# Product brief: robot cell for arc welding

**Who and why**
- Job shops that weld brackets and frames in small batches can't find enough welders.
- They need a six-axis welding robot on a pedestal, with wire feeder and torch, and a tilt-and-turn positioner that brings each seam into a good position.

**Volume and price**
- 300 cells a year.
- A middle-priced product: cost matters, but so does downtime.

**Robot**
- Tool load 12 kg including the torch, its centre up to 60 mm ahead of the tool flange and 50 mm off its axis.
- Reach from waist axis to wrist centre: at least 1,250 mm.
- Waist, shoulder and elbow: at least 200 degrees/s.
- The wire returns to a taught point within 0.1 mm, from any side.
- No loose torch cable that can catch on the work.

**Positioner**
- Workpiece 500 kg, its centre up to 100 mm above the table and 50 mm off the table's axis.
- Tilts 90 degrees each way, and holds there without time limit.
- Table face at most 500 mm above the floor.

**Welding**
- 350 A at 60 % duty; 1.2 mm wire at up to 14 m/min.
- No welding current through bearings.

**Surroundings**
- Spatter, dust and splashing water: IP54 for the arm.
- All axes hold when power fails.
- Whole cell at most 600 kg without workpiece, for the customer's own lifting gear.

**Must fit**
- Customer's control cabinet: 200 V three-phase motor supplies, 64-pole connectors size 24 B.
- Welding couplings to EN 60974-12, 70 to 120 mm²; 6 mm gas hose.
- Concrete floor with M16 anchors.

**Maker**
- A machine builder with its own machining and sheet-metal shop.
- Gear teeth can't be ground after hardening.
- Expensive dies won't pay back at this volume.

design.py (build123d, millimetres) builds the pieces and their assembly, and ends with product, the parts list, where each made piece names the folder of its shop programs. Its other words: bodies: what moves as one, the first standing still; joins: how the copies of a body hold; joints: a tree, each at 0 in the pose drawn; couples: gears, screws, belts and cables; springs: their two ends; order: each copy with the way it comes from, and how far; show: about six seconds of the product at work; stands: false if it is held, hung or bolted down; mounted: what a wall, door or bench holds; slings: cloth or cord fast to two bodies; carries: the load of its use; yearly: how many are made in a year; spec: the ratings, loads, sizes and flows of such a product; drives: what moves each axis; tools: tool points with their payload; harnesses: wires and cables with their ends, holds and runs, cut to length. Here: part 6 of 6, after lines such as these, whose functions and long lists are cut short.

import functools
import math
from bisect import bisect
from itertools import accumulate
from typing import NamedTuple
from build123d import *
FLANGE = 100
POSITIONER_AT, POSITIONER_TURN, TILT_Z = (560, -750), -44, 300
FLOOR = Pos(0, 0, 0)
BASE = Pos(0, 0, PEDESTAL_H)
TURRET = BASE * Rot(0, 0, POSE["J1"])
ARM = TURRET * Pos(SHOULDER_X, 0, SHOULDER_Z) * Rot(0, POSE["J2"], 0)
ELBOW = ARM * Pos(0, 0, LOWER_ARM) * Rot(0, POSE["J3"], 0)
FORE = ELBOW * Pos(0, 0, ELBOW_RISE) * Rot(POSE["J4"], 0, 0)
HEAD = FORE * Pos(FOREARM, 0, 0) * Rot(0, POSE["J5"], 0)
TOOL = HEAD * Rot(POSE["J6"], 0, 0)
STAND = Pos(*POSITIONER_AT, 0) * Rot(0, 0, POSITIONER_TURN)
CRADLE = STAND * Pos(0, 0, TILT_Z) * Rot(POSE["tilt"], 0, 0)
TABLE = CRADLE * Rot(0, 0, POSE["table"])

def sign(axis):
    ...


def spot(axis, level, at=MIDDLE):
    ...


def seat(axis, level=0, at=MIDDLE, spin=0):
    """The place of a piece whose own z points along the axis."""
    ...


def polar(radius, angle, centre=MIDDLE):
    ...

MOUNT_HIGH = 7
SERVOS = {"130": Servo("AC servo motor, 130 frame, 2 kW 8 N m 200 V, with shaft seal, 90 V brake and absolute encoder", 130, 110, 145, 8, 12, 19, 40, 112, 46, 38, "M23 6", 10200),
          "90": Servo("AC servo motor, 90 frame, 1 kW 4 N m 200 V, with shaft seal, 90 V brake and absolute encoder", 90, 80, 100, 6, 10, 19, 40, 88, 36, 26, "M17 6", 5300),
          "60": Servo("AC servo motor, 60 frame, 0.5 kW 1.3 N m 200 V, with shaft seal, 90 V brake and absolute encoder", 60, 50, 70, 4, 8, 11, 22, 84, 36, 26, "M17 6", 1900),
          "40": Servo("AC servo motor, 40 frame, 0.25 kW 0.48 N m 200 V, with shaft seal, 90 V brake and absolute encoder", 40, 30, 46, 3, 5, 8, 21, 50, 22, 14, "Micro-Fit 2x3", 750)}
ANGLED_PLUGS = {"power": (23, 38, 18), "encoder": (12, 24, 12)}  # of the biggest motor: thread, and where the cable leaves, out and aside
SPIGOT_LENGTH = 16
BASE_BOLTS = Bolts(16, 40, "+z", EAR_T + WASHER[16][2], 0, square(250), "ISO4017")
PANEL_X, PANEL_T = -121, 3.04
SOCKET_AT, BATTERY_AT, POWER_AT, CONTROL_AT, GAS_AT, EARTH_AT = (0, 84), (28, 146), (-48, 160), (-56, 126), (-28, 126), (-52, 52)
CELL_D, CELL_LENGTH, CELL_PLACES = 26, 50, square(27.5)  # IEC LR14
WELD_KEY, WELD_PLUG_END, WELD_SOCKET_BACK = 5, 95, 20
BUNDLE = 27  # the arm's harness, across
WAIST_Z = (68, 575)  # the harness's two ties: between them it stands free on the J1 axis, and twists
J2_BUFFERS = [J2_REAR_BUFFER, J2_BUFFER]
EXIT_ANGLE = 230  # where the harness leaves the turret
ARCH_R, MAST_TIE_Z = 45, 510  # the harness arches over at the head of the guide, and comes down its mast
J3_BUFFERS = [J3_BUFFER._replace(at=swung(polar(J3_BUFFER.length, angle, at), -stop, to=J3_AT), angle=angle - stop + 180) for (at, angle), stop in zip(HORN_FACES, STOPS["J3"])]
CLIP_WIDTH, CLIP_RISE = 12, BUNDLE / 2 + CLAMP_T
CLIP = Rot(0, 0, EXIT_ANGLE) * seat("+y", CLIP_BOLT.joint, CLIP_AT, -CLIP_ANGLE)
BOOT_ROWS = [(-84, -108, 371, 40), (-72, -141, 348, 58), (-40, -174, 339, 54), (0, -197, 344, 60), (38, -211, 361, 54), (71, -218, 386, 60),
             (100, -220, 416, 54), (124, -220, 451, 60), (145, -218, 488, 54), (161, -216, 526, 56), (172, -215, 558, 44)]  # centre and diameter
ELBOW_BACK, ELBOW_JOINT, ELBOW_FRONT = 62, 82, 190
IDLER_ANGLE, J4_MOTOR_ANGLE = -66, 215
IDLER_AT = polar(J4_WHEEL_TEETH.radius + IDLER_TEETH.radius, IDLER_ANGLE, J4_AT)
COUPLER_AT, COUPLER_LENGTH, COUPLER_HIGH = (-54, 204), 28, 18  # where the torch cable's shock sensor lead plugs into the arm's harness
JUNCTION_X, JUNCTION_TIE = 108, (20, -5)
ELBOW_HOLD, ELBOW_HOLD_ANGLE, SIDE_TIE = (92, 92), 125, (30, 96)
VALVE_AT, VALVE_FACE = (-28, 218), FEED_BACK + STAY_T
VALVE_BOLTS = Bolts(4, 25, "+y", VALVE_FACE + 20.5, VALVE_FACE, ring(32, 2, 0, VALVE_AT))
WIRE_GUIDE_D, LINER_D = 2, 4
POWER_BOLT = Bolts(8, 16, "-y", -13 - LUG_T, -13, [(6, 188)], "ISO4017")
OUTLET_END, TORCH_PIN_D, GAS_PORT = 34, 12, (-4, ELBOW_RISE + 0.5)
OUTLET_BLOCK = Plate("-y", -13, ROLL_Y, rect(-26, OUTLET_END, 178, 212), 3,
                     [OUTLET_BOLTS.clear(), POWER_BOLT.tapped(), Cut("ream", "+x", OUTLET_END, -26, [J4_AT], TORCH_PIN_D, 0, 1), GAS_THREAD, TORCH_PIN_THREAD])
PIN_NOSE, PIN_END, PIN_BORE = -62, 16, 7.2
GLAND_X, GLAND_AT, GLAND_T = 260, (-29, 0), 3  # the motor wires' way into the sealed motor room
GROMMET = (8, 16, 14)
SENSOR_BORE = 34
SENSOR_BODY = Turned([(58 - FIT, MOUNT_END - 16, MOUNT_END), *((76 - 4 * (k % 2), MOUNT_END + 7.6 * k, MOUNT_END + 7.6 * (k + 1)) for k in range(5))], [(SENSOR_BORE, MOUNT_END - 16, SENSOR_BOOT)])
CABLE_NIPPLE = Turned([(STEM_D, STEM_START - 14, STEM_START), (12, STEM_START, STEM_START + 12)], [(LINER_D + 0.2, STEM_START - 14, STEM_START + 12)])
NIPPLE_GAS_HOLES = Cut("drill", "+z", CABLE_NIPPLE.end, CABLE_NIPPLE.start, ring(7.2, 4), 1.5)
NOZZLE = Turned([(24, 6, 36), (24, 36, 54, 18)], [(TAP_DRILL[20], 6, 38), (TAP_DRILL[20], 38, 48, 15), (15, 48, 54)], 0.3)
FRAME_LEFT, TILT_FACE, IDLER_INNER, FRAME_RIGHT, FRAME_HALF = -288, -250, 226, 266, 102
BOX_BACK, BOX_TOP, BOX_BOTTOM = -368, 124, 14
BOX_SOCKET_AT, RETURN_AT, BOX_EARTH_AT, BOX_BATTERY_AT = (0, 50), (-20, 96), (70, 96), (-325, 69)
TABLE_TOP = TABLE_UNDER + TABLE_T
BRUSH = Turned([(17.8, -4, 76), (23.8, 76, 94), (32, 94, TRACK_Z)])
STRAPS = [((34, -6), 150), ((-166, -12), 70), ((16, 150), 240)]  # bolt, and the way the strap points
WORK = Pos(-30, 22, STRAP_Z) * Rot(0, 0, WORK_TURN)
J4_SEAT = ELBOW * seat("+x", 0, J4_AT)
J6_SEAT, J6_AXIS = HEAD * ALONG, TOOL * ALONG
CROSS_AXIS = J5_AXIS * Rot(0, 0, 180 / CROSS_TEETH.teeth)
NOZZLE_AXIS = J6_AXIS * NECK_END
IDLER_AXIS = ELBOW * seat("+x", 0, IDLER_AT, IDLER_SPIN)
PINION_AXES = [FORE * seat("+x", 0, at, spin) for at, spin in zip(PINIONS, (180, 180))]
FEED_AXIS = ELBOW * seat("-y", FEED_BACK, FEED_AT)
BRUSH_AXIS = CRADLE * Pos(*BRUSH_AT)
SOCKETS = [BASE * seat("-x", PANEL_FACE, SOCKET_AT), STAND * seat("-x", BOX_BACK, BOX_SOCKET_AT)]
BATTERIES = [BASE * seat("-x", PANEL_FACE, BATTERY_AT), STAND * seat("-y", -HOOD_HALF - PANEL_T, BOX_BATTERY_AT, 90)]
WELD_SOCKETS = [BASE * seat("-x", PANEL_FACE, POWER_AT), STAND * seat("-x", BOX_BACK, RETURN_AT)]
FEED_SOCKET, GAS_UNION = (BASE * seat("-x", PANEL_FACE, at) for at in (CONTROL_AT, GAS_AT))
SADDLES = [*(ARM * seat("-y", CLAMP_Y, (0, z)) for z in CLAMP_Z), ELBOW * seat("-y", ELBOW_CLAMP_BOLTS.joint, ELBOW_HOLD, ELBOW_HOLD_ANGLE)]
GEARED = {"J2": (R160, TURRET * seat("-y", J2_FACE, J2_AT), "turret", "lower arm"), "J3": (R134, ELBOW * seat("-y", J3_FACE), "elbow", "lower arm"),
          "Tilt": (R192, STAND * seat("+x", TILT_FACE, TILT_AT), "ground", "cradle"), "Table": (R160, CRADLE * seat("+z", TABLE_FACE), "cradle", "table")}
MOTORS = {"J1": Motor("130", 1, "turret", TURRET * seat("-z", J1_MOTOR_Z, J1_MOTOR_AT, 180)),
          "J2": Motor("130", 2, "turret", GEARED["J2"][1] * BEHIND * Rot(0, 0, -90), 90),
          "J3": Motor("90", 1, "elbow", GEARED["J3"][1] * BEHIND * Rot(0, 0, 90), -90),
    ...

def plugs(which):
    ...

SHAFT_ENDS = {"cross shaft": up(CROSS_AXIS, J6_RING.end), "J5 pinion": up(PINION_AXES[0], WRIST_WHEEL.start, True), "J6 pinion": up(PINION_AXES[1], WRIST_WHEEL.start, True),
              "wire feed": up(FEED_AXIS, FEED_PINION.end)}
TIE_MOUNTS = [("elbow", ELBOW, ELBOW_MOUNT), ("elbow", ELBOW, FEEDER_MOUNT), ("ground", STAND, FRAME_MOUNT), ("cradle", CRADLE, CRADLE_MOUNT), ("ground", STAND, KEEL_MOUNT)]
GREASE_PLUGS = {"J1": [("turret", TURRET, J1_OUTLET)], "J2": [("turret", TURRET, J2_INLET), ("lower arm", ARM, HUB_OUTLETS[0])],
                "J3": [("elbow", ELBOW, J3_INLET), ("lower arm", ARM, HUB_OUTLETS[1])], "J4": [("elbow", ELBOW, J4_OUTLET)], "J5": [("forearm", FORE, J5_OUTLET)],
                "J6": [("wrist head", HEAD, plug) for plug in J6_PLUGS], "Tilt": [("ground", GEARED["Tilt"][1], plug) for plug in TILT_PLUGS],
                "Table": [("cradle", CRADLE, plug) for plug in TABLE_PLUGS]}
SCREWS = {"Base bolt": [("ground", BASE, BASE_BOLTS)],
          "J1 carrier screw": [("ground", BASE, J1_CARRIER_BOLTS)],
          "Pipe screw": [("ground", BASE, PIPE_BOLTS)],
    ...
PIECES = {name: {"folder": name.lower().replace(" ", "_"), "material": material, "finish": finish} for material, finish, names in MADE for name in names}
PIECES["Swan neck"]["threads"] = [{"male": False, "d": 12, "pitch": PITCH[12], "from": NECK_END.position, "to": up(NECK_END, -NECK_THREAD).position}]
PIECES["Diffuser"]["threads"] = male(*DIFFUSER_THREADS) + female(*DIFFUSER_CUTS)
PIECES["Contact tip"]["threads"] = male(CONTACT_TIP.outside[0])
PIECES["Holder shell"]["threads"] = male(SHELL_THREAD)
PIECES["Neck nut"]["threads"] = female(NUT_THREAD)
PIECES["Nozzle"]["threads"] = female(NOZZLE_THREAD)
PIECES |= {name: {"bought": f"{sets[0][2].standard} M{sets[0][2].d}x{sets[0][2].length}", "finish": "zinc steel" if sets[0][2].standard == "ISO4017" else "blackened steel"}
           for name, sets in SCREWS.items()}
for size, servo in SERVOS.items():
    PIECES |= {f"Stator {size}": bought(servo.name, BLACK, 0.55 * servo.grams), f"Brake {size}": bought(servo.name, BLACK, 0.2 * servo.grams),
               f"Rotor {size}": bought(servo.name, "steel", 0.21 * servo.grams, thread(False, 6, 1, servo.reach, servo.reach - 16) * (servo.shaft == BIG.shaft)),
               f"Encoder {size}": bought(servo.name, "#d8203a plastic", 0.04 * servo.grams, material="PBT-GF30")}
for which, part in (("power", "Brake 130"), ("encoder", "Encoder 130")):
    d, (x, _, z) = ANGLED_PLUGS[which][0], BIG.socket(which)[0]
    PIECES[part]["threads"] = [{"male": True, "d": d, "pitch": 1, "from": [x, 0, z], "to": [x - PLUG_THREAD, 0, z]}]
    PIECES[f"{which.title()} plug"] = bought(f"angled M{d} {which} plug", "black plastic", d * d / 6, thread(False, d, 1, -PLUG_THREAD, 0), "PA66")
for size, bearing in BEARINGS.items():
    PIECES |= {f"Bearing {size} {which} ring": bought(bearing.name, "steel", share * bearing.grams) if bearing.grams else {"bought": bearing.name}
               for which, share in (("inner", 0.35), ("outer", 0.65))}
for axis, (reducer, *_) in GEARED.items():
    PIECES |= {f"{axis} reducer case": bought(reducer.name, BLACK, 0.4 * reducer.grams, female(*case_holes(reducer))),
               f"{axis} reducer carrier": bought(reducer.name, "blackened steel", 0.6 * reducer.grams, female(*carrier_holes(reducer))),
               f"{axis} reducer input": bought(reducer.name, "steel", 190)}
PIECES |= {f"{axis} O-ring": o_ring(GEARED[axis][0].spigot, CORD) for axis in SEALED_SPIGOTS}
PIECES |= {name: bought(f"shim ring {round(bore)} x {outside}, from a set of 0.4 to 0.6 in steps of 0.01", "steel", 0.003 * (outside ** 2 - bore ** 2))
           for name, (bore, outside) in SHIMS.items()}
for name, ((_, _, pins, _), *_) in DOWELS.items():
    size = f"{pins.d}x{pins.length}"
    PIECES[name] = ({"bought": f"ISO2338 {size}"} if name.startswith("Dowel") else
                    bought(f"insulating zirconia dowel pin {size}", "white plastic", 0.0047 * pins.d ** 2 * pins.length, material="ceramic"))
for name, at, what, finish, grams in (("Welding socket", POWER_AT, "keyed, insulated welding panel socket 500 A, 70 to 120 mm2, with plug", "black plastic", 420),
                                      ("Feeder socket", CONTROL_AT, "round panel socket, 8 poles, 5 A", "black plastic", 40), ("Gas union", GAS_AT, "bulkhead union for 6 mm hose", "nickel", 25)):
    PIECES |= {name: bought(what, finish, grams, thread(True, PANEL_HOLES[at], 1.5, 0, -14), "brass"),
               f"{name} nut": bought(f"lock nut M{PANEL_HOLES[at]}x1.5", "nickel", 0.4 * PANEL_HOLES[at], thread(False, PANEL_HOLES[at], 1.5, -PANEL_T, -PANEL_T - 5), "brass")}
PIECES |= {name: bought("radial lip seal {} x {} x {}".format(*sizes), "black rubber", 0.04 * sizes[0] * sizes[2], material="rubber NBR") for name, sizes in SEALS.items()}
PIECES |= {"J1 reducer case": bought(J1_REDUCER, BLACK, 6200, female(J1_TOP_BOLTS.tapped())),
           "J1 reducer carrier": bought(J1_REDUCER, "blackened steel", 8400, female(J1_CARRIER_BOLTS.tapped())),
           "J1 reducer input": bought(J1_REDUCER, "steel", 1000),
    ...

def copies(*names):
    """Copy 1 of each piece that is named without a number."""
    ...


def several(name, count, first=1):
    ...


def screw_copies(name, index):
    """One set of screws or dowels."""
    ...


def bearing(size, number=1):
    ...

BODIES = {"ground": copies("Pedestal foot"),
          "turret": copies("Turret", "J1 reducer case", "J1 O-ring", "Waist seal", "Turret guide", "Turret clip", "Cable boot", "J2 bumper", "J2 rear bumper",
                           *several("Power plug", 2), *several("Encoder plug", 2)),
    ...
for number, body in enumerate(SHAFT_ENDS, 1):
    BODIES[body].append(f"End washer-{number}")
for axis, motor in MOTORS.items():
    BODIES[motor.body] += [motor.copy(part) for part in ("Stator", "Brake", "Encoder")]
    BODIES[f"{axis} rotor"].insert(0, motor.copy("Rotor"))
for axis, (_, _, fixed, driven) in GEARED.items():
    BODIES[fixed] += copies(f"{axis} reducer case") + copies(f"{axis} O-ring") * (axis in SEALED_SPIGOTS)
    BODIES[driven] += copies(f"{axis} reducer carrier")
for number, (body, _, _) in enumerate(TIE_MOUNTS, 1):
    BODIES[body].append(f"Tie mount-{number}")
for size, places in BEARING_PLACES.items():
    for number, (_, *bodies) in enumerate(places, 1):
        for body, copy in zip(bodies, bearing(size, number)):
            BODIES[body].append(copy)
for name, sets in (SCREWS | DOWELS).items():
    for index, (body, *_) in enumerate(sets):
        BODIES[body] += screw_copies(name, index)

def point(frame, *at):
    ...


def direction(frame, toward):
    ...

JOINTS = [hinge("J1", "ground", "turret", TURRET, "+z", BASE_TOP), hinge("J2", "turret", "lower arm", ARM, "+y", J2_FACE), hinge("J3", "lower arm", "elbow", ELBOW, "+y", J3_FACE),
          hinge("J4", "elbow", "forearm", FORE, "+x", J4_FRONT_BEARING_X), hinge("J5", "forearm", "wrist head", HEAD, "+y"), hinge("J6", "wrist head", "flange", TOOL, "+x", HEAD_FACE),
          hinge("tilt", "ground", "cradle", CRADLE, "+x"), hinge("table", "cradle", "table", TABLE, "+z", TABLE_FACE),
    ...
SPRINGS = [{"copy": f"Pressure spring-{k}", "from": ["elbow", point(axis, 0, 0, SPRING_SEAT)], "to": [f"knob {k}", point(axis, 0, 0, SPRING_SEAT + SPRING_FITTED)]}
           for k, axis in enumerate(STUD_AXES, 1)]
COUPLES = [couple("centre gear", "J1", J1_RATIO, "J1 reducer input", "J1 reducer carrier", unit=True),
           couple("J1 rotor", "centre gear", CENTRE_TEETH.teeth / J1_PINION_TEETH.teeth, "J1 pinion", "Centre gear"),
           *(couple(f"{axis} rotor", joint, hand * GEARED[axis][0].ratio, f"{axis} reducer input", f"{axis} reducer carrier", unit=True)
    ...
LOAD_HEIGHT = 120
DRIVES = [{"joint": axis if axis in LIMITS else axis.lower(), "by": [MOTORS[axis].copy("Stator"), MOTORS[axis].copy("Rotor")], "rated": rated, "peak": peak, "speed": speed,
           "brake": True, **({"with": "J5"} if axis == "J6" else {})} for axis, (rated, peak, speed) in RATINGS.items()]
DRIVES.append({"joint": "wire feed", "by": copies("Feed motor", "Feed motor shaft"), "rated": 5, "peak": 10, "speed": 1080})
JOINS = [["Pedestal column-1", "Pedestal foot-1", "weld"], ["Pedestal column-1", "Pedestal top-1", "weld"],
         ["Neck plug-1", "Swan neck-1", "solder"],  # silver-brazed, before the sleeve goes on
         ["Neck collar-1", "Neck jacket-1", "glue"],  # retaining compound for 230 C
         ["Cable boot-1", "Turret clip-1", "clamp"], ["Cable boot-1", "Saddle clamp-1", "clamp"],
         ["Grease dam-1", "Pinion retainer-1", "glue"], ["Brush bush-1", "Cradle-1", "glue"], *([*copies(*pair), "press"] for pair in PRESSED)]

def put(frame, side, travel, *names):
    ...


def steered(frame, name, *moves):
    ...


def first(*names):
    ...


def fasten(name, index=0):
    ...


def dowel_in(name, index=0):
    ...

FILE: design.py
def plug_up(axis):
    return [fasten("Grease plug", index) for index, plug in enumerate(SCREWS["Grease plug"]) if any(plug is own for own in GREASE_PLUGS[axis])]


def group(name, *steps):
    return {"group": name, "steps": list(steps)}


def stretch_on(name):
    return {"put": copies(name), "in_place": "opened"}


def motor_with(axis, *steps):
    """The motor with its pinion, built aside."""
    motor = MOTORS[axis]
    return group(f"{axis} motor", first(*(motor.copy(part) for part in ("Stator", "Rotor", "Brake", "Encoder"))), put(motor.place, "+z", 80, BODIES[f"{axis} rotor"][1]), *steps)


def fit_motor(axis):
    return put(MOTORS[axis].place, "-z", 300, f"@{axis} motor")


def plug_in(axis):
    k = MOTORS[axis].number
    return [put(plugs(which)[k - 1], "+z", 60, f"{which.title()} plug-{k}") for which in ANGLED_PLUGS]


def reducer_with_ring(axis, *steps):
    return group(f"{axis} reducer", first(f"{axis} reducer case", f"{axis} reducer carrier"), *steps, stretch_on(f"{axis} O-ring"))


def fit_drive(axis, screw, index, *on_bench):
    """A coaxial reducer from one side of its wall, and its motor from the other. A carrier takes its dowel on the bench, with an anvil under it."""
    return [reducer_with_ring(axis, *on_bench), put(GEARED[axis][1], "+z", 150, f"@{axis} reducer"), fasten(f"{axis} case screw"),
            motor_with(axis, fasten("Input gear screw", list(GEARED).index(axis))), fit_motor(axis), fasten(screw, index)]


def fit_buffers(names, frame, buffers):
    return [put(frame * buffer.place, "+z", 220, name) for name, buffer in zip(names, buffers)]


def fit_mount(k):
    _, frame, bolt = TIE_MOUNTS[k - 1]
    return [put(frame, bolt.axis, 200, f"Tie mount-{k}"), fasten("Tie mount screw", k - 1)]


def close_shaft(body):
    k = list(SHAFT_ENDS).index(body)
    return [put(SHAFT_ENDS[body], "+z", 50, f"End washer-{k + 1}"), fasten("Shaft end screw", k)]


def fit_pinion(k, axis):
    """A hypoid pinion with its preloaded bearings, built aside, into the gear block."""
    stack = [[f"Pinion shim-{k}"], bearing("7201", 2 * k), [f"Pinion sleeve-{k}"], [f"Pinion spacer-{k}"], bearing("7201", 2 * k - 1), [f"Pinion nut-{k}"], [f"Pinion circlip-{k}"]]
    return [group(f"{axis} pinion", first(f"{axis} hypoid pinion"), *(put(FORE, "-x", 140, *names) for names in stack)), put(FORE, "+x", 190, f"@{axis} pinion"),
            put(FORE, "-x", 40, *bearing("6900", k + 1)), put(PINION_AXES[k - 1], "+x", 40, f"Wrist key-{k}"), put(FORE, "-x", 40, f"Wrist wheel-{k}"),
            *close_shaft(f"{axis} pinion"), fasten("Set screw M4", k)]


def fit_roll(k):
    return [group(f"roll {k}", first(f"Roll gear-{k}"), put(ELBOW, "-y", 30, f"Roll bush-{k}"), dowel_in("Dowel 4x10", k - 1)), put(ELBOW, "-y", 40, f"@roll {k}")]


def fit_sockets(k):
    socket, battery = SOCKETS[k - 1], BATTERIES[k - 1]
    return [fasten("Earth screw", k - 1), put(socket, "+z", 60, f"Earth lock washer-{k}"), put(socket, "+z", 60, f"Earth nut-{k}"),
            put(socket, "+z", 60, f"Socket housing-{k}", f"Plug hood-{k}"), fasten("Socket screw", k - 1), put(socket, "-z", 160, *several("Panel nut", 4, 4 * k - 3)),
            put(socket, "+z", 60, f"Welding socket-{k}"), put(socket, "-z", 140, f"Welding socket nut-{k}"),
            put(battery, "+z", 130, f"Battery box-{k}"), fasten("Battery screw", k - 1), put(battery, "-z", 50, *several("Panel nut", 2, 7 + 2 * k)),
            put(battery, "+z", 130, *several("Cell", 4, 4 * k - 3)), put(battery, "+z", 80, f"Battery lid-{k}"), fasten("Battery screw", k + 1)]


WAIST_STEPS = [first("J1 reducer case", "J1 reducer carrier"), stretch_on("J1 O-ring"),
               group("centre gear", first("J1 reducer input"), put(BASE, "+z", 40, "Centre gear"), fasten("Centre gear screw"), put(BASE, "+z", 30, *bearing("6815"))),
               put(BASE, "+z", 80, "@centre gear"), group("turret", first("Turret"), put(BASE, "-z", 90, "Waist seal"), fasten("Filler plug"), *plug_up("J1")),
               put(BASE, "+z", 100, "@turret"), fasten("Turret screw"), fasten("J1 case screw"), put(BASE, "-z", 60, "Base"), fasten("J1 carrier screw"),
               group("pipe", first("Cable pipe"), stretch_on("Pipe O-ring")), put(BASE, "-z", 380, "@pipe"), fasten("Pipe screw")]
PANEL_STEPS = [first("Connector panel"), *fit_sockets(1), put(FEED_SOCKET, "+z", 130, "Feeder socket", "Gas union"), put(FEED_SOCKET, "-z", 60, "Gas union nut"),
               put(FEED_SOCKET, "-z", 60, "Feeder socket nut"), put(BASE, "+x", 60, "Base stay"), fasten("Stay screw")]
# Both of the idler's bearings are pressed onto it on the bench. Its wheel and its front bearing overlap the J4 wheel, so the two shafts go in together, in mesh.
J4_GEARS = [group("J4 shaft", first("J4 shaft"), put(ELBOW, "-x", 90, "J4 wheel"), fasten("J4 wheel screw")), first("@J4 shaft"),
            group("J4 idler", first("Idler shaft"), put(IDLER_AXIS, "+x", 20, "Idler key"), put(ELBOW, "-x", 50, "Idler wheel"), put(ELBOW, "-x", 30, "Idler collar"),
                  put(ELBOW, "-x", 20, *bearing("6900", 1)), put(ELBOW, "+x", 20, *bearing("6200"))),
            put(ELBOW * seat("+x", 0, IDLER_AT, IDLER_ANGLE), "+x", 40, "@J4 idler")]
# Housing and cover are warmed to 80 C, which opens their seats by 0.03 or more: the outer rings slide in, and no force goes through the balls.
ELBOW_STEPS = [first("Elbow housing"), put(ELBOW, "+x", 50, *bearing("7817")), group("J4 gears", *J4_GEARS), put(ELBOW, "-x", 280, "@J4 gears"),
               put(ELBOW, "-x", 200, *screw_copies("Dowel 6x20", 0)), put(ELBOW, "-x", 170, "Gear cover"), fasten("Gear cover screw"),
               put(ELBOW, "-x", 200, *bearing("7812")), put(ELBOW, "-x", 200, "J4 circlip"), put(ELBOW, "-x", 200, "J4 rear seal"),
               *(put(ELBOW, "+x", 50, name) for name in ("J4 shim", "J4 seal sleeve", "J4 front seal")), put(ELBOW, "-x", 170, "Sensor coupler"), fasten("Coupler screw"),
               *plug_up("J4"), fasten("Filler plug", 1), motor_with("J4", fasten("Set screw M4")), fit_motor("J4"), fasten("Motor screw M4"),
               *fit_drive("J3", "Motor screw M6", 0, dowel_in("Dowel 10x20", 1)), put(ELBOW, "-y", 120, "Elbow stay"), fasten("Bracket screw", 2), *fit_mount(1)]
FEEDER_STEPS = [first("Feed plate"), put(ELBOW, "+y", 20, "Feeder bracket"), fasten("Feed plate screw"),
                put(ELBOW, "+y", 90, "Feed motor", "Feed motor shaft"), fasten("Feed motor screw"), put(ELBOW, "-y", 50, "Feed pinion"), *close_shaft("wire feed"),
                put(ELBOW, "+y", 140, "Gas valve"), fasten("Valve screw"),
                put(ELBOW, "-y", 40, *several("Pressure arm", 2)), put(ELBOW, "-y", 40, *several("Pivot washer", 2)), put(ELBOW, "-y", 50, *several("Shoulder screw", 2, 5)),
                *(steered(ELBOW, f"Tension stud-{k}", (side * 20, 0, 0), (0, -60, 0)) for k, side in ((1, -1), (2, 1))), dowel_in("Dowel 6x20", 1),
                *(put(ELBOW, "+z", 110, *several(name, 2)) for name in ("Spring cup", "Pressure spring", "Tension knob")),
                *(step for k in range(1, 5) for step in fit_roll(k)), *(put(ELBOW, "-y", 40, *several(name, 4)) for name in ("Feed roll", "Roll washer")),
                put(ELBOW, "-y", 40, "Centre guide"), fasten("Guide screw"),
                put(ELBOW, "-y", 50, *several("Shoulder screw", 4)), put(ELBOW, "-y", 40, "Inlet block", "Outlet block"), fasten("Inlet screw"), fasten("Outlet screw"),
                group("power pin", first("Power pin"), put(ELBOW, "-x", 100, "Cable liner"), *map(stretch_on, several("Pin O-ring", 2))), put(ELBOW, "+x", 110, "@power pin"),
                fasten("Set screw M5"), fasten("Power bolt"), put(ELBOW, "-y", 30, "Hose nipple"), put(ELBOW, "-x", 60, "Inlet guide"), put(ELBOW, "-x", 40, "Conduit coupling"), *fit_mount(2)]
BLOCK_STEPS = [first("Gear block"), dowel_in("Dowel"), *fit_pinion(1, "J5"), *fit_pinion(2, "J6"),
               group("retainer", first("Pinion retainer"), put(FORE, "-x", 20, *several("Pinion seal", 2))), put(FORE, "+x", 70, "@retainer"), fasten("Retainer screw"), put(FORE, "+x", 60, "Grease dam"),
               put(FORE, "-x", 40, "Motor case"), fasten("Motor case screw"), motor_with("J5", fasten("Set screw M3")), fit_motor("J5"),
               motor_with("J6", fasten("Set screw M3", 1)), fit_motor("J6"), fasten("Motor screw M3"), fasten("Spur room plug"), fasten("Spur room plug", 1)]
FLANGE_STEPS = [first("J6 housing"), put(HEAD, "+x", 20, "Wrist seal-2"), put(HEAD, "-x", 30, *bearing("RA7008", 2)), put(HEAD, "+x", 90, "Tool flange"),
                put(HEAD, "-x", 60, "Wrist shim-2"), put(HEAD, "-x", 60, "Flange gear"), fasten("Flange gear screw"), put(HEAD, "-x", 40, "Flange guard")]
FOREARM_STEPS = [first("Forearm"), put(FORE, "+y", 130, *bearing("RA7008")), put(FORE, "+y", 130, "Seal ring"), fasten("Seal ring screw"), put(FORE, "+y", 130, "Wrist seal-1"),
                 group("J5 hub", first("J5 hub"), put(FORE, "+y", 30, *bearing("7202", 1)), put(FORE, "-y", 30, "Cross spacer"), put(FORE, "-y", 30, *bearing("7202", 2)),
                       put(FORE, "+y", 30, "Cross shim-1"), put(FORE, "+y", 50, "Cross shaft"), put(FORE, "-y", 30, "Cross shim-2"), steered(CROSS_AXIS, "Cross key", (3, 0, 0), (0, 0, 40))),
                 put(FORE, "+y", 150, "@J5 hub"), group("wrist head", first("Wrist head"), put(HEAD, "+x", 60, "Flange seal"), *plug_up("J6")), put(FORE, "+y", 130, "@wrist head"),
                 put(FORE, "-y", 60, "Wrist shim-1"), put(FORE, "-y", 60, "J5 ring gear"), fasten("J5 hub screw"),
                 put(FORE, "-y", 60, "J6 ring gear"), *close_shaft("cross shaft"),
                 group("flange", *FLANGE_STEPS), put(HEAD, "+x", 120, "@flange"), fasten("J6 housing screw"),
                 dowel_in("Dowel 6x20", 2), group("gear block", *BLOCK_STEPS), put(FORE, "-y", 90, "@gear block"), fasten("Gear block screw"),
                 *plug_up("J5"), fasten("Vent plug")]
NECK_STEPS = [first("Swan neck"), put(HEAD, "-x", 40, "Neck plug"), {"put": copies("Neck sleeve"), "along": "Swan neck-1"},
              *({"put": copies(name), "along": "Neck sleeve-1"} for name in ("Neck washer", "Neck collar", "Neck jacket")), stretch_on("Neck O-ring"), {"put": copies("Neck nut"), "along": "Neck jacket-1"}]
# The cable's end is drawn through the sensor, screwed to the holder in front of it, and goes back in with the shell.
HOLDER_STEPS = [first("Holder shell"), put(HEAD, "+x", 100, "Holder insulator"), put(HEAD, "+x", 100, "Neck holder"), put(HEAD, "-x", 30, "Cable nipple"), put(HEAD, "-x", 30, "Stem sleeve")]
TORCH_STEPS = [first("Shock sensor body", "Shock sensor head"), dowel_in("Dowel 4x10", 4), group("holder", *HOLDER_STEPS), put(HEAD, "+x", 60, "@holder"),
               put(HEAD, "+x", 70, "Torch ring"), fasten("Shell screw"), dowel_in("Dowel", 1),
               group("neck", *NECK_STEPS), put(HEAD, "+x", 80, "@neck"), {"put": copies("Neck liner"), "in_place": "threaded"},
               *(put(NOZZLE_AXIS, "+z", 70, name) for name in ("Diffuser", "Contact tip", "Nozzle insulator", "Nozzle"))]
CRADLE_STEPS = [first("Cradle"), *fit_drive("Table", "Motor screw M6", 1), *(put(CRADLE, "+z", 110, name) for name in ("Brush bush", "Brush spring", "Return brush")),
                fasten("Brush screw"), put(CRADLE, "+z", 60, "Table hub"), fasten("Table hub screw"), *plug_up("Table"),
                *fit_mount(4), put(CRADLE, "-z", 200, "Table motor hood"), fasten("Cover screw", 2), fasten("Cover screw", 3),
                group("Tilt reducer", first("Tilt reducer case", "Tilt reducer carrier"), *plug_up("Tilt")), put(CRADLE, "-x", 40, "@Tilt reducer"), fasten("Tilt hub screw")]
ORDER = [first("Pedestal foot"), put(FLOOR, "+z", 50, "Pedestal column"), put(FLOOR, "+z", 50, "Pedestal top"), put(FLOOR, "+z", 60, *several("Pedestal anchor", 4)),
         dowel_in("Dowel 8x24"), group("waist", *WAIST_STEPS), put(BASE, "+z", 100, "@waist"),
         *(steered(BASE, f"{name}-{k}", (0, 0, 50), at) for name in ("Base washer", "Base bolt") for k, at in enumerate(BASE_BOLTS.at, 1)),
         put(BASE, "+z", 250, "Turret guide"), fasten("Bracket screw"), *fit_buffers(["J2 rear bumper", "J2 bumper"], TURRET, J2_BUFFERS),
         *fit_drive("J2", "Motor screw M8", 1, dowel_in("Dowel 10x20")),
         motor_with("J1", fasten("J1 pinion set screw")), fit_motor("J1"), fasten("Motor screw M8"),
         group("lower arm", first("Lower arm"), *fit_buffers(several("J3 bumper", 2), ARM, J3_BUFFERS)), put(ARM, "-y", 200, "@lower arm"),
         put(ARM, "-y", 200, *several("J2 hub washer", 8)), fasten("J2 hub screw"), *plug_up("J2"), put(ARM, "-y", 150, "Shoulder cap"), fasten("Shoulder cap screw"),
         group("elbow", *ELBOW_STEPS), put(ARM, "+y", 200, "@elbow"),
         put(ARM, "-y", 200, *several("J3 hub washer", 8)), fasten("J3 hub screw"), *plug_up("J3"), put(ARM, "-y", 100, "Elbow cap"), fasten("Elbow cap screw"),
         put(ARM, "-y", 80, "Cable plate"), fasten("Bracket screw", 1),
         group("forearm", *FOREARM_STEPS), put(FORE, "+x", 60, "@forearm"), fasten("Forearm screw"), put(FORE, "+y", 160, "Wire gland"), fasten("Gland screw"),
         group("feeder", *FEEDER_STEPS), put(ELBOW, "-x", 200, "Feeder insulator"), put(ELBOW, "-x", 200, "@feeder"),
         *(steered(ELBOW, f"{name}-{k}", (-40, 0, 0), (0, 120, 0)) for name in ("Feeder bush", "Feeder screw") for k in (1, 2, 3)),
         dowel_in("Torch dowel"), put(HEAD, "+x", 30, "Torch insulator"), put(HEAD, "+x", 30, "Torch mount"), put(HEAD, "+x", 50, *several("Torch bush", 4)), fasten("Torch screw"),
         group("torch", *TORCH_STEPS), put(HEAD, "+x", 60, "@torch"), *(fasten("Sensor screw", k) for k in range(4)),
         group("panel", *PANEL_STEPS), put(BASE, "-x", 220, "@panel"), fasten("Panel screw"),
         *plug_in("J1"), *plug_in("J2"),
         {"put": copies("Cable boot"), "in_place": "wound"}, stretch_on("Turret clip"), fasten("Saddle screw", 2),
         put(ARM, "-y", 60, *several("Saddle clamp", 2)), fasten("Saddle screw"), put(ARM, "-y", 200, "Saddle clamp-3"), fasten("Saddle screw", 1),
         put(ELBOW, "-z", 80, "Junction cover"), fasten("Cover screw"), stretch_on("Wire grommet"),
         put(FORE, "-y", 40, "Cover gasket"), put(FORE, "-y", 40, "Forearm cover"), fasten("Forearm cover screw"), fasten("Forearm cover screw", 1), fasten("Filler plug", 2),
         put(FORE, "+y", 120, "Conduit cover"), fasten("Conduit cover screw"),

         group("frame", first("Positioner frame"), *fit_mount(3), *fit_mount(5)), put(STAND, "+x", 300, "@frame"),
         put(STAND, "+z", 60, *several("Frame anchor", 4)), put(STAND, "+z", 40, "Drain screw", *several("Eye bolt", 2)),
         group("cradle", *CRADLE_STEPS),
         steered(STAND, "@cradle", (SPIGOT_LENGTH + 5, 0, 0), (0, 0, 120), (0, -400, 0)),
         fasten("Tilt case screw"), put(STAND, "+x", 60, *bearing("6914")), put(STAND, "+x", 90, "Trunnion"), fasten("Trunnion screw"), put(STAND, "+x", 70, "Cable guard"),
         motor_with("Tilt", fasten("Input gear screw", 2)), put(STAND, "-x", 120, "@Tilt motor"), fasten("Motor screw M8", 2), *plug_in("Tilt"),
         group("connector box", first("Connector box"), *fit_sockets(2)), put(STAND, "-x", 60, "@connector box"), fasten("Hood screw", 2), fasten("Hood screw", 3),
         put(STAND, "-x", 190, "Tilt motor hood"), fasten("Hood screw"), fasten("Hood screw", 1), put(STAND, "+x", 40, "Side cover"), fasten("Cover screw", 1),
         dowel_in("Table dowel"), put(TABLE, "+z", 40, "Table insulator"), group("table", first("Table"), put(TABLE, "-z", 30, "Return ring"), fasten("Return ring screw"), dowel_in("Dowel 10x20", 2)),
         put(TABLE, "+z", 60, "@table"), put(TABLE, "+z", 60, *several("Table bush", 12)),
         put(TABLE, "+z", 60, *screw_copies("Table screw", 0)), put(TABLE, "+z", 60, *several("Table cap", 12)), put(TABLE, "+z", 40, "Fixture plate"),
         put(TABLE, "+z", 40, "Stop bar"), put(TABLE, "+z", 60, "Bar bolt", *screw_copies("Fixture bolt", 0)), steered(TABLE * WORK, "Workpiece", (0, 0, 12), (0, 180, 90)),
         *(steered(TABLE, f"{name}-{k}", (0, 0, lift), polar(-120, angle + 50))
           for name, lift in (("Clamp strap", 20), ("Jack screw", 32), ("Strap washer", 28), ("Strap bolt", 56)) for k, (_, angle) in enumerate(STRAPS, 1))]


# ---------------------------------------------------------------- wiring
# Rails, all from the controller cabinet and the welding source, which stand apart:
#   200 V three-phase, one amplifier channel a motor (J1, J2, tilt 9 A; J3, table 4.6 A; J4 2.8 A; J5, J6 1.6 A): heavy-duty sockets of base and positioner.
#   90 V DC 0.3 A, a brake output a motor, and 5 V 0.2 A with a serial pair an encoder: the same sockets. The stop button cuts amplifiers and brake outputs.
#   6 V from the four cells of each battery box, chained from encoder to encoder.
#   42 V 3 A feed motor, its tachometer, and 24 V 0.2 A gas valve: feeder socket.
#   24 V stop input: shock sensor, by a pair of its own along the torch cable, which plugs into the insulated coupler on the gear cover.
#   Welding current, 350 A at 60 %: welding socket, outlet block, torch cable, contact tip; back through table, brush and the positioner's welding socket.
MOTOR_LEADS = {"130": ("2.5 mm2", 9), "90": ("0.75 mm2", 4.6), "60": ("0.5 mm2", 2.8), "40": ("0.34 mm2", 1.6)}
WELD_AMPS = 270  # without end
GAS_HOSE = {"kind": "blue PU hose 6x4", "d": 6}
ENCODER_CABLE = {"kind": "4x0.14 screened torsion robot cable", "d": 4}
THIN_ENCODER_CABLE = {"kind": "4x0.14 screened PTFE torsion robot cable", "d": 2.8}


def end(copy, by, frame, at, out, **ways):
    return {**({"on": copy} if copy else {}), "by": by, "at": point(frame, *at), "out": direction(frame, out), **{key: direction(frame, side) for key, side in ways.items()}}


def hold(frame, at, along, **by):
    return {**by, "at": point(frame, *at), "along": direction(frame, along)}


def on_mount(k, d, along):
    _, frame, bolt = TIE_MOUNTS[k - 1]
    return hold(frame, spot(bolt.axis, bolt.joint + sign(bolt.axis) * (MOUNT_HIGH + d / 2), *bolt.at), along, tie=f"Tie mount-{k}")


def led(frame, *points):
    return [point(frame, *p) for p in points]


def sleeved(*via, cover="sleeve"):
    return {"via": list(via), "cover": cover}


def panel_socket(k, panel):
    return {**end(panel, "heavy-duty 64", SOCKETS[k - 1], (0, 0, -12), "-z", row="+x"), "drawn": f"Socket housing-{k}", "amps": 16}


def motor_plugs(axis, **ways):
    motor = MOTORS[axis]
    servo = SERVOS[motor.size]
    return {f"{axis} power": end(motor.copy("Brake" if servo.round_sockets else "Encoder"), servo.power_plug, motor.place, *servo.socket("power"), **ways),
            f"{axis} encoder": end(motor.copy("Encoder"), "M12 8" if servo.round_sockets else "JST GH 6", motor.place, *servo.socket("encoder"), **ways) | {"keyed": "label"}}


def drawn_plugs(axis):
    k = MOTORS[axis].number
    return {name: plain | end(None, plain["by"], plugs(which)[k - 1], (-aside, 0, out), "-x") | {"drawn": f"{which.title()} plug-{k}"}
            for (name, plain), (which, (_, out, aside)) in zip(motor_plugs(axis).items(), ANGLED_PLUGS.items())}


def motor_wires(axes):
    """Six of the ten pins of the panel socket a motor, and the battery's pair."""
    wires = []
    for k, axis in enumerate(axes):
        size, amps = MOTOR_LEADS[MOTORS[axis].size]
        leads = [(f"{axis} U", f"{size} red", amps), (f"{axis} V", f"{size} white", amps), (f"{axis} W", f"{size} black", amps), ("PE", f"{size} green-yellow", 0),
                 (f"{axis} brake+", "0.25 mm2 brown", 0.3), (f"{axis} brake-", "0.25 mm2 grey", 0.3)]
        wires += [[net, f"panel.{10 * k + pin}", f"{axis} power.{pin}", f"{wire} torsion flex", load] for pin, (net, wire, load) in enumerate(leads, 1)]
        wires += [[net, f"{axes[k - 1]} encoder.{pin + 4}" if k else f"battery.{pin}", f"{axis} encoder.{pin + 4}", f"AWG28 {colour} PTFE", 0.001]
                  for pin, net, colour in ((1, "+6V", "red"), (2, "0V battery", "black"))]
    return wires


def encoder_cables(axes):
    """Those that twist in the J4 shaft or in the trunnion are thin-walled."""
    return [{**(THIN_ENCODER_CABLE if axis in ("J5", "J6", "Table") else ENCODER_CABLE), "from": "panel", "to": f"{axis} encoder",
             "cores": [[net, str(10 * k + 6 + pin), str(pin), colour, amps]
                       for pin, (net, colour, amps) in enumerate([("+5V", "brown", 0.2), ("0V", "white", 0.2), (f"{axis} data+", "green", 0.02), (f"{axis} data-", "yellow", 0.02)], 1)]}
            for k, axis in enumerate(axes)]


def coupler_socket(side):
    y, z = COUPLER_AT
    return end("Sensor coupler-1", "M8 3", ELBOW, (ELBOW_BACK - COUPLER_HIGH / 2 - 1, y, z + sign(side) * COUPLER_LENGTH / 2), side)


def weld_lead(net, start, finish, strands=12, wire="6 mm2 black PTFE"):
    """The strands share one lug."""
    return [[net, f"{start}.1", f"{finish}.1", f"{wire} torsion flex", round(WELD_AMPS / strands, 1)]] * strands


GUIDE = TURRET * Rot(0, 0, EXIT_ANGLE)
ARM_AXES, POSITIONER_AXES = list(MOTORS)[:6], list(MOTORS)[6:]
ARM_HARNESS = {
    "name": "Arm", "after": "@panel",
    "ends": {"panel": panel_socket(1, "Connector panel-1"),
             "battery": end("Battery box-1", "lead", BATTERIES[0], (0, 0, 3 - CELL_LENGTH), "-z"),
             "earth": end("Earth screw-1", "ring M5", BASE, (PANEL_X, *EARTH_AT), (0, 1, 0), row="+x"),
             "weld in": end("Welding socket-1", "screw", WELD_SOCKETS[0], (0, 0, -WELD_SOCKET_BACK), "-z") | {"after": "Welding socket nut-1"},
             "control": end("Feeder socket-1", "solder", FEED_SOCKET, (0, 0, -14), "-z"),
             "gas in": end("Gas union-1", "fitting", GAS_UNION, (0, 0, -18), "-z"),
             **drawn_plugs("J1"), **drawn_plugs("J2"), **motor_plugs("J3"), **motor_plugs("J4"), **motor_plugs("J5", row="+y"), **motor_plugs("J6", row="+y"),
             "weld out": end("Power bolt-1", "ring M8", ELBOW, spot("y", POWER_BOLT.joint, *POWER_BOLT.at), "-z", row="-y"),
             "feed motor": end("Feed motor-1", "lead", FEED_AXIS, (26, 0, -96), "+x"),
             "valve": end("Gas valve-1", "lead", ELBOW, (VALVE_AT[0], VALVE_BOLTS.head + 20, VALVE_AT[1] - 11), "-z"),
             "gas out": end("Gas valve-1", "fitting", ELBOW, (VALVE_AT[0], VALVE_FACE + 12, VALVE_AT[1] - 11), "-z"),
             "torch": coupler_socket("-z")},
    "holds": {"base": hold(BASE, (0, 0, WAIST_Z[0]), (0.3, 0, 1), tie="Base stay-1", after="Stay screw-1"),
              "waist": hold(GUIDE, (ARCH_R, 1, WAIST_Z[1]), "+x", tie="Turret guide-1"), "mast": hold(GUIDE, (2 * ARCH_R, 1, MAST_TIE_Z), "-z", tie="Turret guide-1"),
              "turret": hold(TURRET * CLIP, (0, 0, CLIP_RISE), "-y", by="Turret clip-1"),
              **{name: hold(place, (0, 0, BUNDLE / 2), "+y", by=f"Saddle clamp-{k}") for k, (name, place) in enumerate(zip(("arm foot", "arm top", "elbow"), SADDLES), 1)},
              "side": hold(ELBOW, spot("y", -70, SIDE_TIE), (-1, 0, 0.5), tie="Elbow stay-1"),
              "chin": hold(ELBOW, (JUNCTION_X - 11, *JUNCTION_TIE), "+y", tie="Junction cover-1"),
              "left": on_mount(1, 16, "+z"), "feeder": on_mount(2, 9, (1, 0, 0.3)),
              "forearm": hold(FORE, (GLAND_X + GROMMET[2] / 2, *GLAND_AT), "+x", by="Wire grommet-1"),
              "motors": hold(TURRET, (-76, 16, 466), (0.3, 1, 0.3)), "rear": hold(ELBOW, (30, 104, 142), "-x")},
    "runs": [["panel", 160, *led(BASE, (-66, 0, 56), (-32, 0, 30)), "base"], ["battery", 175, *led(BASE, (-52, 14, 110), (-44, 2, 64), (-20, 0, 42)), "base"],
             ["earth", 170, *led(BASE, (-104, -18, 48), (-30, -6, 32)), "base"], sleeved("weld in", 250, *led(BASE, (-60, -54, 146), (-56, -54, 80), (-34, -24, 32)), "base"),
             ["control", 195, *led(BASE, (-72, -50, 96), (-30, -14, 36)), "base"], ["gas in", 190, *led(BASE, (-70, -28, 100), (-32, -12, 34)), "base"],
             sleeved("base", 545, *led(BASE, (4, 0, 250)), *led(GUIDE, (0, 0, 370), (0, 0, WAIST_Z[1] - ARCH_R)), "waist", cover="braid"),
             sleeved("waist", 92, "mast"), sleeved("mast", 125, "turret"),
             sleeved("turret", 490, *led(TURRET, *(row[:3] for row in BOOT_ROWS[1::2])), "arm foot"),
             sleeved("arm foot", 394, "arm top"),
             sleeved("arm top", 490, *led(ARM, (8, -218, 610), (70, -245, 658), (160, -240, 672), (218, -165, 668), (185, -85, 655)), "elbow"),
             sleeved("mast", 145, *led(TURRET, (-68, -56, 470), (-80, -20, 456)), "motors"), sleeved("motors", 112, "J1 power"), sleeved("motors", 135, "J1 encoder"),
             *(sleeved("motors", length, *led(TURRET, (-40, 44, z), (40, 44, z), (75, 90, z - 20), (75, y, 400), (92, y + 10, 340)), f"J2 {plug}")
               for plug, y, z, length in (("power", 140, 470, 380), ("encoder", 180, 484, 420))),
             sleeved("elbow", 192, *led(ELBOW, (66, -70, 66), (72, -72, 30), (84, -68, 2), (97, -42, -4)), "chin"),
             sleeved("chin", 185, *led(ELBOW, (98, 84, 2), (108, 106, 50)), "left"), sleeved("left", 110, *led(ELBOW, (84, 106, 142)), "rear"),
             *(sleeved("rear", length, name)
               for name, length in {"J3 power": 55, "J3 encoder": 70, "J4 power": 100, "J4 encoder": 135, "feed motor": 100, "valve": 100, "gas out": 110}.items()),
             sleeved("elbow", 66, "side"), sleeved("side", 145, *led(ELBOW, (-8, -64, 118), (-8, -36, 146)), "weld out"),
             sleeved("side", 205, *led(ELBOW, (-30, -68, 118), (-36, -34, 146), (-10, -6, 154)), "feeder", cover="grey sleeve"),
             sleeved("side", 115, *led(ELBOW, (8, -76, 116), (30, -70, 134)), "torch"),
             sleeved("feeder", 278, *led(ELBOW, (70, 0, 181), (140, -10, 184)), *led(FORE, (220, -18, 0)), "forearm"),
             *(["forearm", length, f"{axis} {plug}"] for axis in ("J5", "J6") for plug, length in (("power", 95), ("encoder", 110)))],
    "wires": [*motor_wires(ARM_AXES), *weld_lead("weld+", "weld in", "weld out", 5, "16 mm2 black silicone"), ["PE", "panel.63", "earth.1", "2.5 mm2 green-yellow"],
              *([net, f"panel.{60 + pin}", f"torch.{pin}", f"AWG26 {colour} PTFE", 0.02] for pin, net, colour in ((1, "+24V", "orange"), (2, "shock", "violet"))),
              *([net, f"control.{pin}", to, wire, amps] for pin, (net, to, wire, amps) in enumerate(
                  [("feed+", "feed motor.1", "0.5 mm2 red flex", 3), ("feed-", "feed motor.2", "0.5 mm2 blue flex", 3),
                   ("tacho+", "feed motor.3", "AWG26 white PTFE", 0.01), ("tacho-", "feed motor.4", "AWG26 grey PTFE", 0.01),
                   ("valve+", "valve.1", "AWG26 orange PTFE", 0.2), ("valve-", "valve.2", "AWG26 black PTFE", 0.2)], 1))],
    "cables": [*encoder_cables(ARM_AXES), {**GAS_HOSE, "from": "gas in", "to": "gas out"}]}
TORCH_CABLE = {
    "name": "Torch cable", "after": "@torch",
    "ends": {"pin": end("Power pin-1", "mould", J4_SEAT, (0, 0, OUTLET_END + PIN_END), "+z"),
             "coupler": coupler_socket("+z"),
             "neck": end("Cable nipple-1", "mould", J6_AXIS, (0, 0, CABLE_NIPPLE.start), "-z") | {"after": "Cable nipple-1"},
             "sensor": end("Shock sensor body-1", "Micro-Fit 2", J6_AXIS, (0, -SENSOR_BORE / 2 - 5, SENSOR_BODY.start), "-z", row="+x") | {"after": "Shell screw-1"}},
    "holds": {"split": hold(J4_SEAT, (0, 0, OUTLET_END + 60), "+z"), "tap": hold(J6_AXIS, (0, 0, 108), "+z")},
    "runs": [["pin", 44, "split"], sleeved("coupler", 150, *led(ELBOW, (50, -36, 268), (48, -14, 240), (54, -4, 214)), "split"),
             sleeved("split", 735, *led(FORE, (220, 6, -6), (330, 4, -4), (450, 48, 40), (530, 52, 70), (606, 14, 46)), "tap", cover="spiral"), ["tap", 82, "neck"], ["tap", 50, "sensor"]],
    "wires": [*weld_lead("weld+", "pin", "neck"),
              *([net, f"coupler.{pin}", f"sensor.{pin}", f"AWG26 {colour} PTFE", 0.02] for pin, net, colour in ((1, "+24V", "orange"), (2, "shock", "violet")))],
    "cables": [{"kind": kind, "d": d, "from": "pin", "to": "neck"} for kind, d in (("PTFE hose 5x4.3, the sheath of the wire's liner", 5), ("PU hose 4x2.5", 4))]}
GAS_LINK = {
    "name": "Feeder gas hose", "after": "Hose nipple-1",
    "ends": {"valve": end("Gas valve-1", "fitting", ELBOW, (VALVE_AT[0], VALVE_FACE + 12, VALVE_AT[1] + 11), "+z"),
             "nipple": end("Hose nipple-1", "fitting", ELBOW, spot("y", OUTLET_BLOCK.top - 14, GAS_PORT), "-y")},
    "runs": [["valve", 250, *led(ELBOW, (0, 52, 284), (24, 20, 296), (14, -40, 250)), "nipple"]],
    "cables": [{**GAS_HOSE, "kind": "grey PU hose 6x4", "from": "valve", "to": "nipple"}]}
POSITIONER_HARNESS = {
    "name": "Positioner", "after": "@connector box",
    "ends": {"panel": panel_socket(2, "Connector box-1"),
             "battery": end("Battery box-2", "lead", BATTERIES[1], (0, 0, 3 - CELL_LENGTH), "-z"),
             "earth": end("Earth screw-2", "ring M5", STAND, (BOX_BACK + PANEL_T, *BOX_EARTH_AT), "-y", row="+x"),
             "return": end("Welding socket-2", "screw", WELD_SOCKETS[1], (0, 0, -WELD_SOCKET_BACK), "-z"),
             **drawn_plugs("Tilt"), **motor_plugs("Table", exit="-y"),
             "brush": end("Brush screw-1", "ring M8", BRUSH_AXIS, (0, 0, BRUSH.start), (-1, -0.2, 0), row="-z") | {"after": "Brush screw-1"}},
    "holds": {"box": hold(STAND, (FRAME_LEFT + 6, 0, 52), (1, 0, -0.2)), "frame": on_mount(3, 18, "+z"), "cradle": on_mount(4, 18, "-x"),
              "keel": on_mount(5, 18, "+x") | {"after": "Tie mount screw-5"}},
    "runs": [["panel", 76, "box"], ["battery", 80, "box"], ["return", 88, "box"], ["earth", 125, "box"],
             *(sleeved("box", length, *led(STAND, (-250, y, 80), (-256, y, 140), (-290, y, 156), bend), f"Tilt {plug}")
               for plug, y, bend, length in (("power", -14, (-366, -56, 178), 300), ("encoder", -4, (-404, -56, 204), 355))),
             sleeved("box", 286, *led(STAND, (-200, 0, 34), (-110, 0, 19)), "keel"), sleeved("keel", 316, *led(STAND, (160, 0, 22), (256, 0, 58)), "frame"),
             sleeved("frame", 372, *led(STAND, (282, 0, 250), (250, 0, TILT_Z), (200, 0, TILT_Z)), "cradle", cover="braid"), ["cradle", 105, *led(CRADLE, (58, 16, -10), (70, 44, -10)), "brush"],
             *(sleeved("cradle", length, *led(CRADLE, (58, -12, -22), (72, -52, z)), f"Table {plug}") for plug, z, length in (("power", -70, 160), ("encoder", -100, 190)))],
    "wires": [*motor_wires(POSITIONER_AXES), *weld_lead("weld-", "return", "brush"), ["PE", "panel.63", "earth.1", "2.5 mm2 green-yellow"]],
    "cables": encoder_cables(POSITIONER_AXES)}


def tail(name, cable, copy, frame, reach, length, floor, *points):
    """A cable from its plug to the floor, where it goes on to the cabinet."""
    return {"name": name, "ends": {"plug": end(copy, "fitting" if "hose" in cable["kind"] else "mould", frame, (0, 0, reach), "+z"),
                                   "away": end(None, "open", floor, points[-1], Vector(points[-2]) - Vector(points[-1]))},
            "runs": [["plug", length, *led(floor, *points[:-1]), "away"]], "cables": [{**cable, "from": "plug", "to": "away"}]}


WELD_CABLE = {"kind": "silicone welding cable 120 mm2", "d": 20, "amps": WELD_AMPS}
TAILS = [tail("Robot cable", {"kind": "robot connection cable", "d": 20}, "Plug hood-1", SOCKETS[0], 118, 815, FLOOR, (-330, -24, 400), (-350, -130, 200), (-370, -280, 60), (-368, -430, 14), (-362, -560, 11)),
         tail("Welding lead", WELD_CABLE, "Welding socket-1", WELD_SOCKETS[0], WELD_PLUG_END, 870, FLOOR, (-293, -56, 484), (-312, -100, 280), (-285, -210, 90), (-295, -410, 14), (-340, -540, 11)),
         tail("Feeder cable", {"kind": "feeder control cable", "d": 12}, "Feeder socket-1", FEED_SOCKET, 18, 680, FLOOR, (-240, -70, 490), (-300, -90, 370), (-350, -130, 200), (-420, -190, 30), (-450, -250, 7)),
         tail("Gas supply", GAS_HOSE, "Gas union-1", GAS_UNION, 20, 740, FLOOR, (-240, -30, 500), (-300, -110, 370), (-340, -170, 200), (-410, -240, 30), (-430, -330, 4)),
         tail("Positioner cable", {"kind": "robot connection cable", "d": 12}, "Plug hood-2", SOCKETS[1], 118, 235, STAND, (-535, -18, 44), (-545, -80, 22), (-515, -135, 8), (-485, -170, 7)),
         tail("Welding return", WELD_CABLE, "Welding socket-2", WELD_SOCKETS[1], WELD_PLUG_END, 315, STAND, (-520, -38, 90), (-545, -96, 54), (-502, -154, 18), (-430, -160, 11))]
# The shielding gas outside its hoses: through the outlet block into the torch cable, and from the cable to the nozzle.
GAS_WAYS = [{"of": "argon", "bar": 0.5, "bore": 1.5, "in": start, "out": finish}
            for start, finish in ((point(ELBOW, spot("y", OUTLET_BLOCK.top - 12, GAS_PORT)), point(J4_SEAT, (PIN_BORE + LINER_D) / 4, 0, OUTLET_END + PIN_END - 2)),
                                  (point(J6_AXIS, *NIPPLE_GAS_HOLES.at[0], CABLE_NIPPLE.start + 2), point(NOZZLE_AXIS, 5, 0, NOZZLE.end - 3)))]
HARNESSES = [ARM_HARNESS, TORCH_CABLE, GAS_LINK, POSITIONER_HARNESS, *TAILS]
SHOW = [{"move": {"J2": -2, "J3": -1, "wire feed": 540}, "seconds": 1, "steady": True},
        {"move": {"J2": -14, "J3": -16, "J5": 20}, "seconds": 1},
        {"move": {"J1": 70, "J2": -25, "J3": -30, "J4": 100, "J5": -70, "J6": 270, "tilt": 30, "table": 240}, "seconds": 2},
        {"move": {"J1": 0, "J2": -14, "J3": -16, "J4": 0, "J5": 20, "J6": 0, "tilt": 0, "table": 0}, "seconds": 2},
        {"move": {"J2": 0, "J3": 0, "J5": 0}, "seconds": 1}]

product = {"name": "Six-axis arc-welding robot with two-axis positioner",
           "yearly": 300,
           "pieces": PIECES, "bodies": BODIES, "joins": JOINS, "joints": JOINTS, "springs": SPRINGS, "couples": COUPLES, "drives": DRIVES,
           "tools": [{"on": "Tool flange-1", "at": point(TOOL, FLANGE, 0, 0), "payload_kg": 12}, {"on": "Table-1", "at": point(TABLE, 0, 0, TABLE_TOP + LOAD_HEIGHT), "payload_kg": 500}],
           "carries": [{"on": ["Fixture plate-1"], "newtons": 4900}],
           "slings": [["Cable boot-1", "turret", "lower arm"]], "harnesses": HARNESSES, "order": ORDER, "show": SHOW,
           "stands": False, "mounted": copies("Pedestal foot", "Positioner frame", *several("Pedestal anchor", 4), *several("Frame anchor", 4)),
           "spec": {"grams": 506000, "volts": 200, "flows": GAS_WAYS}}
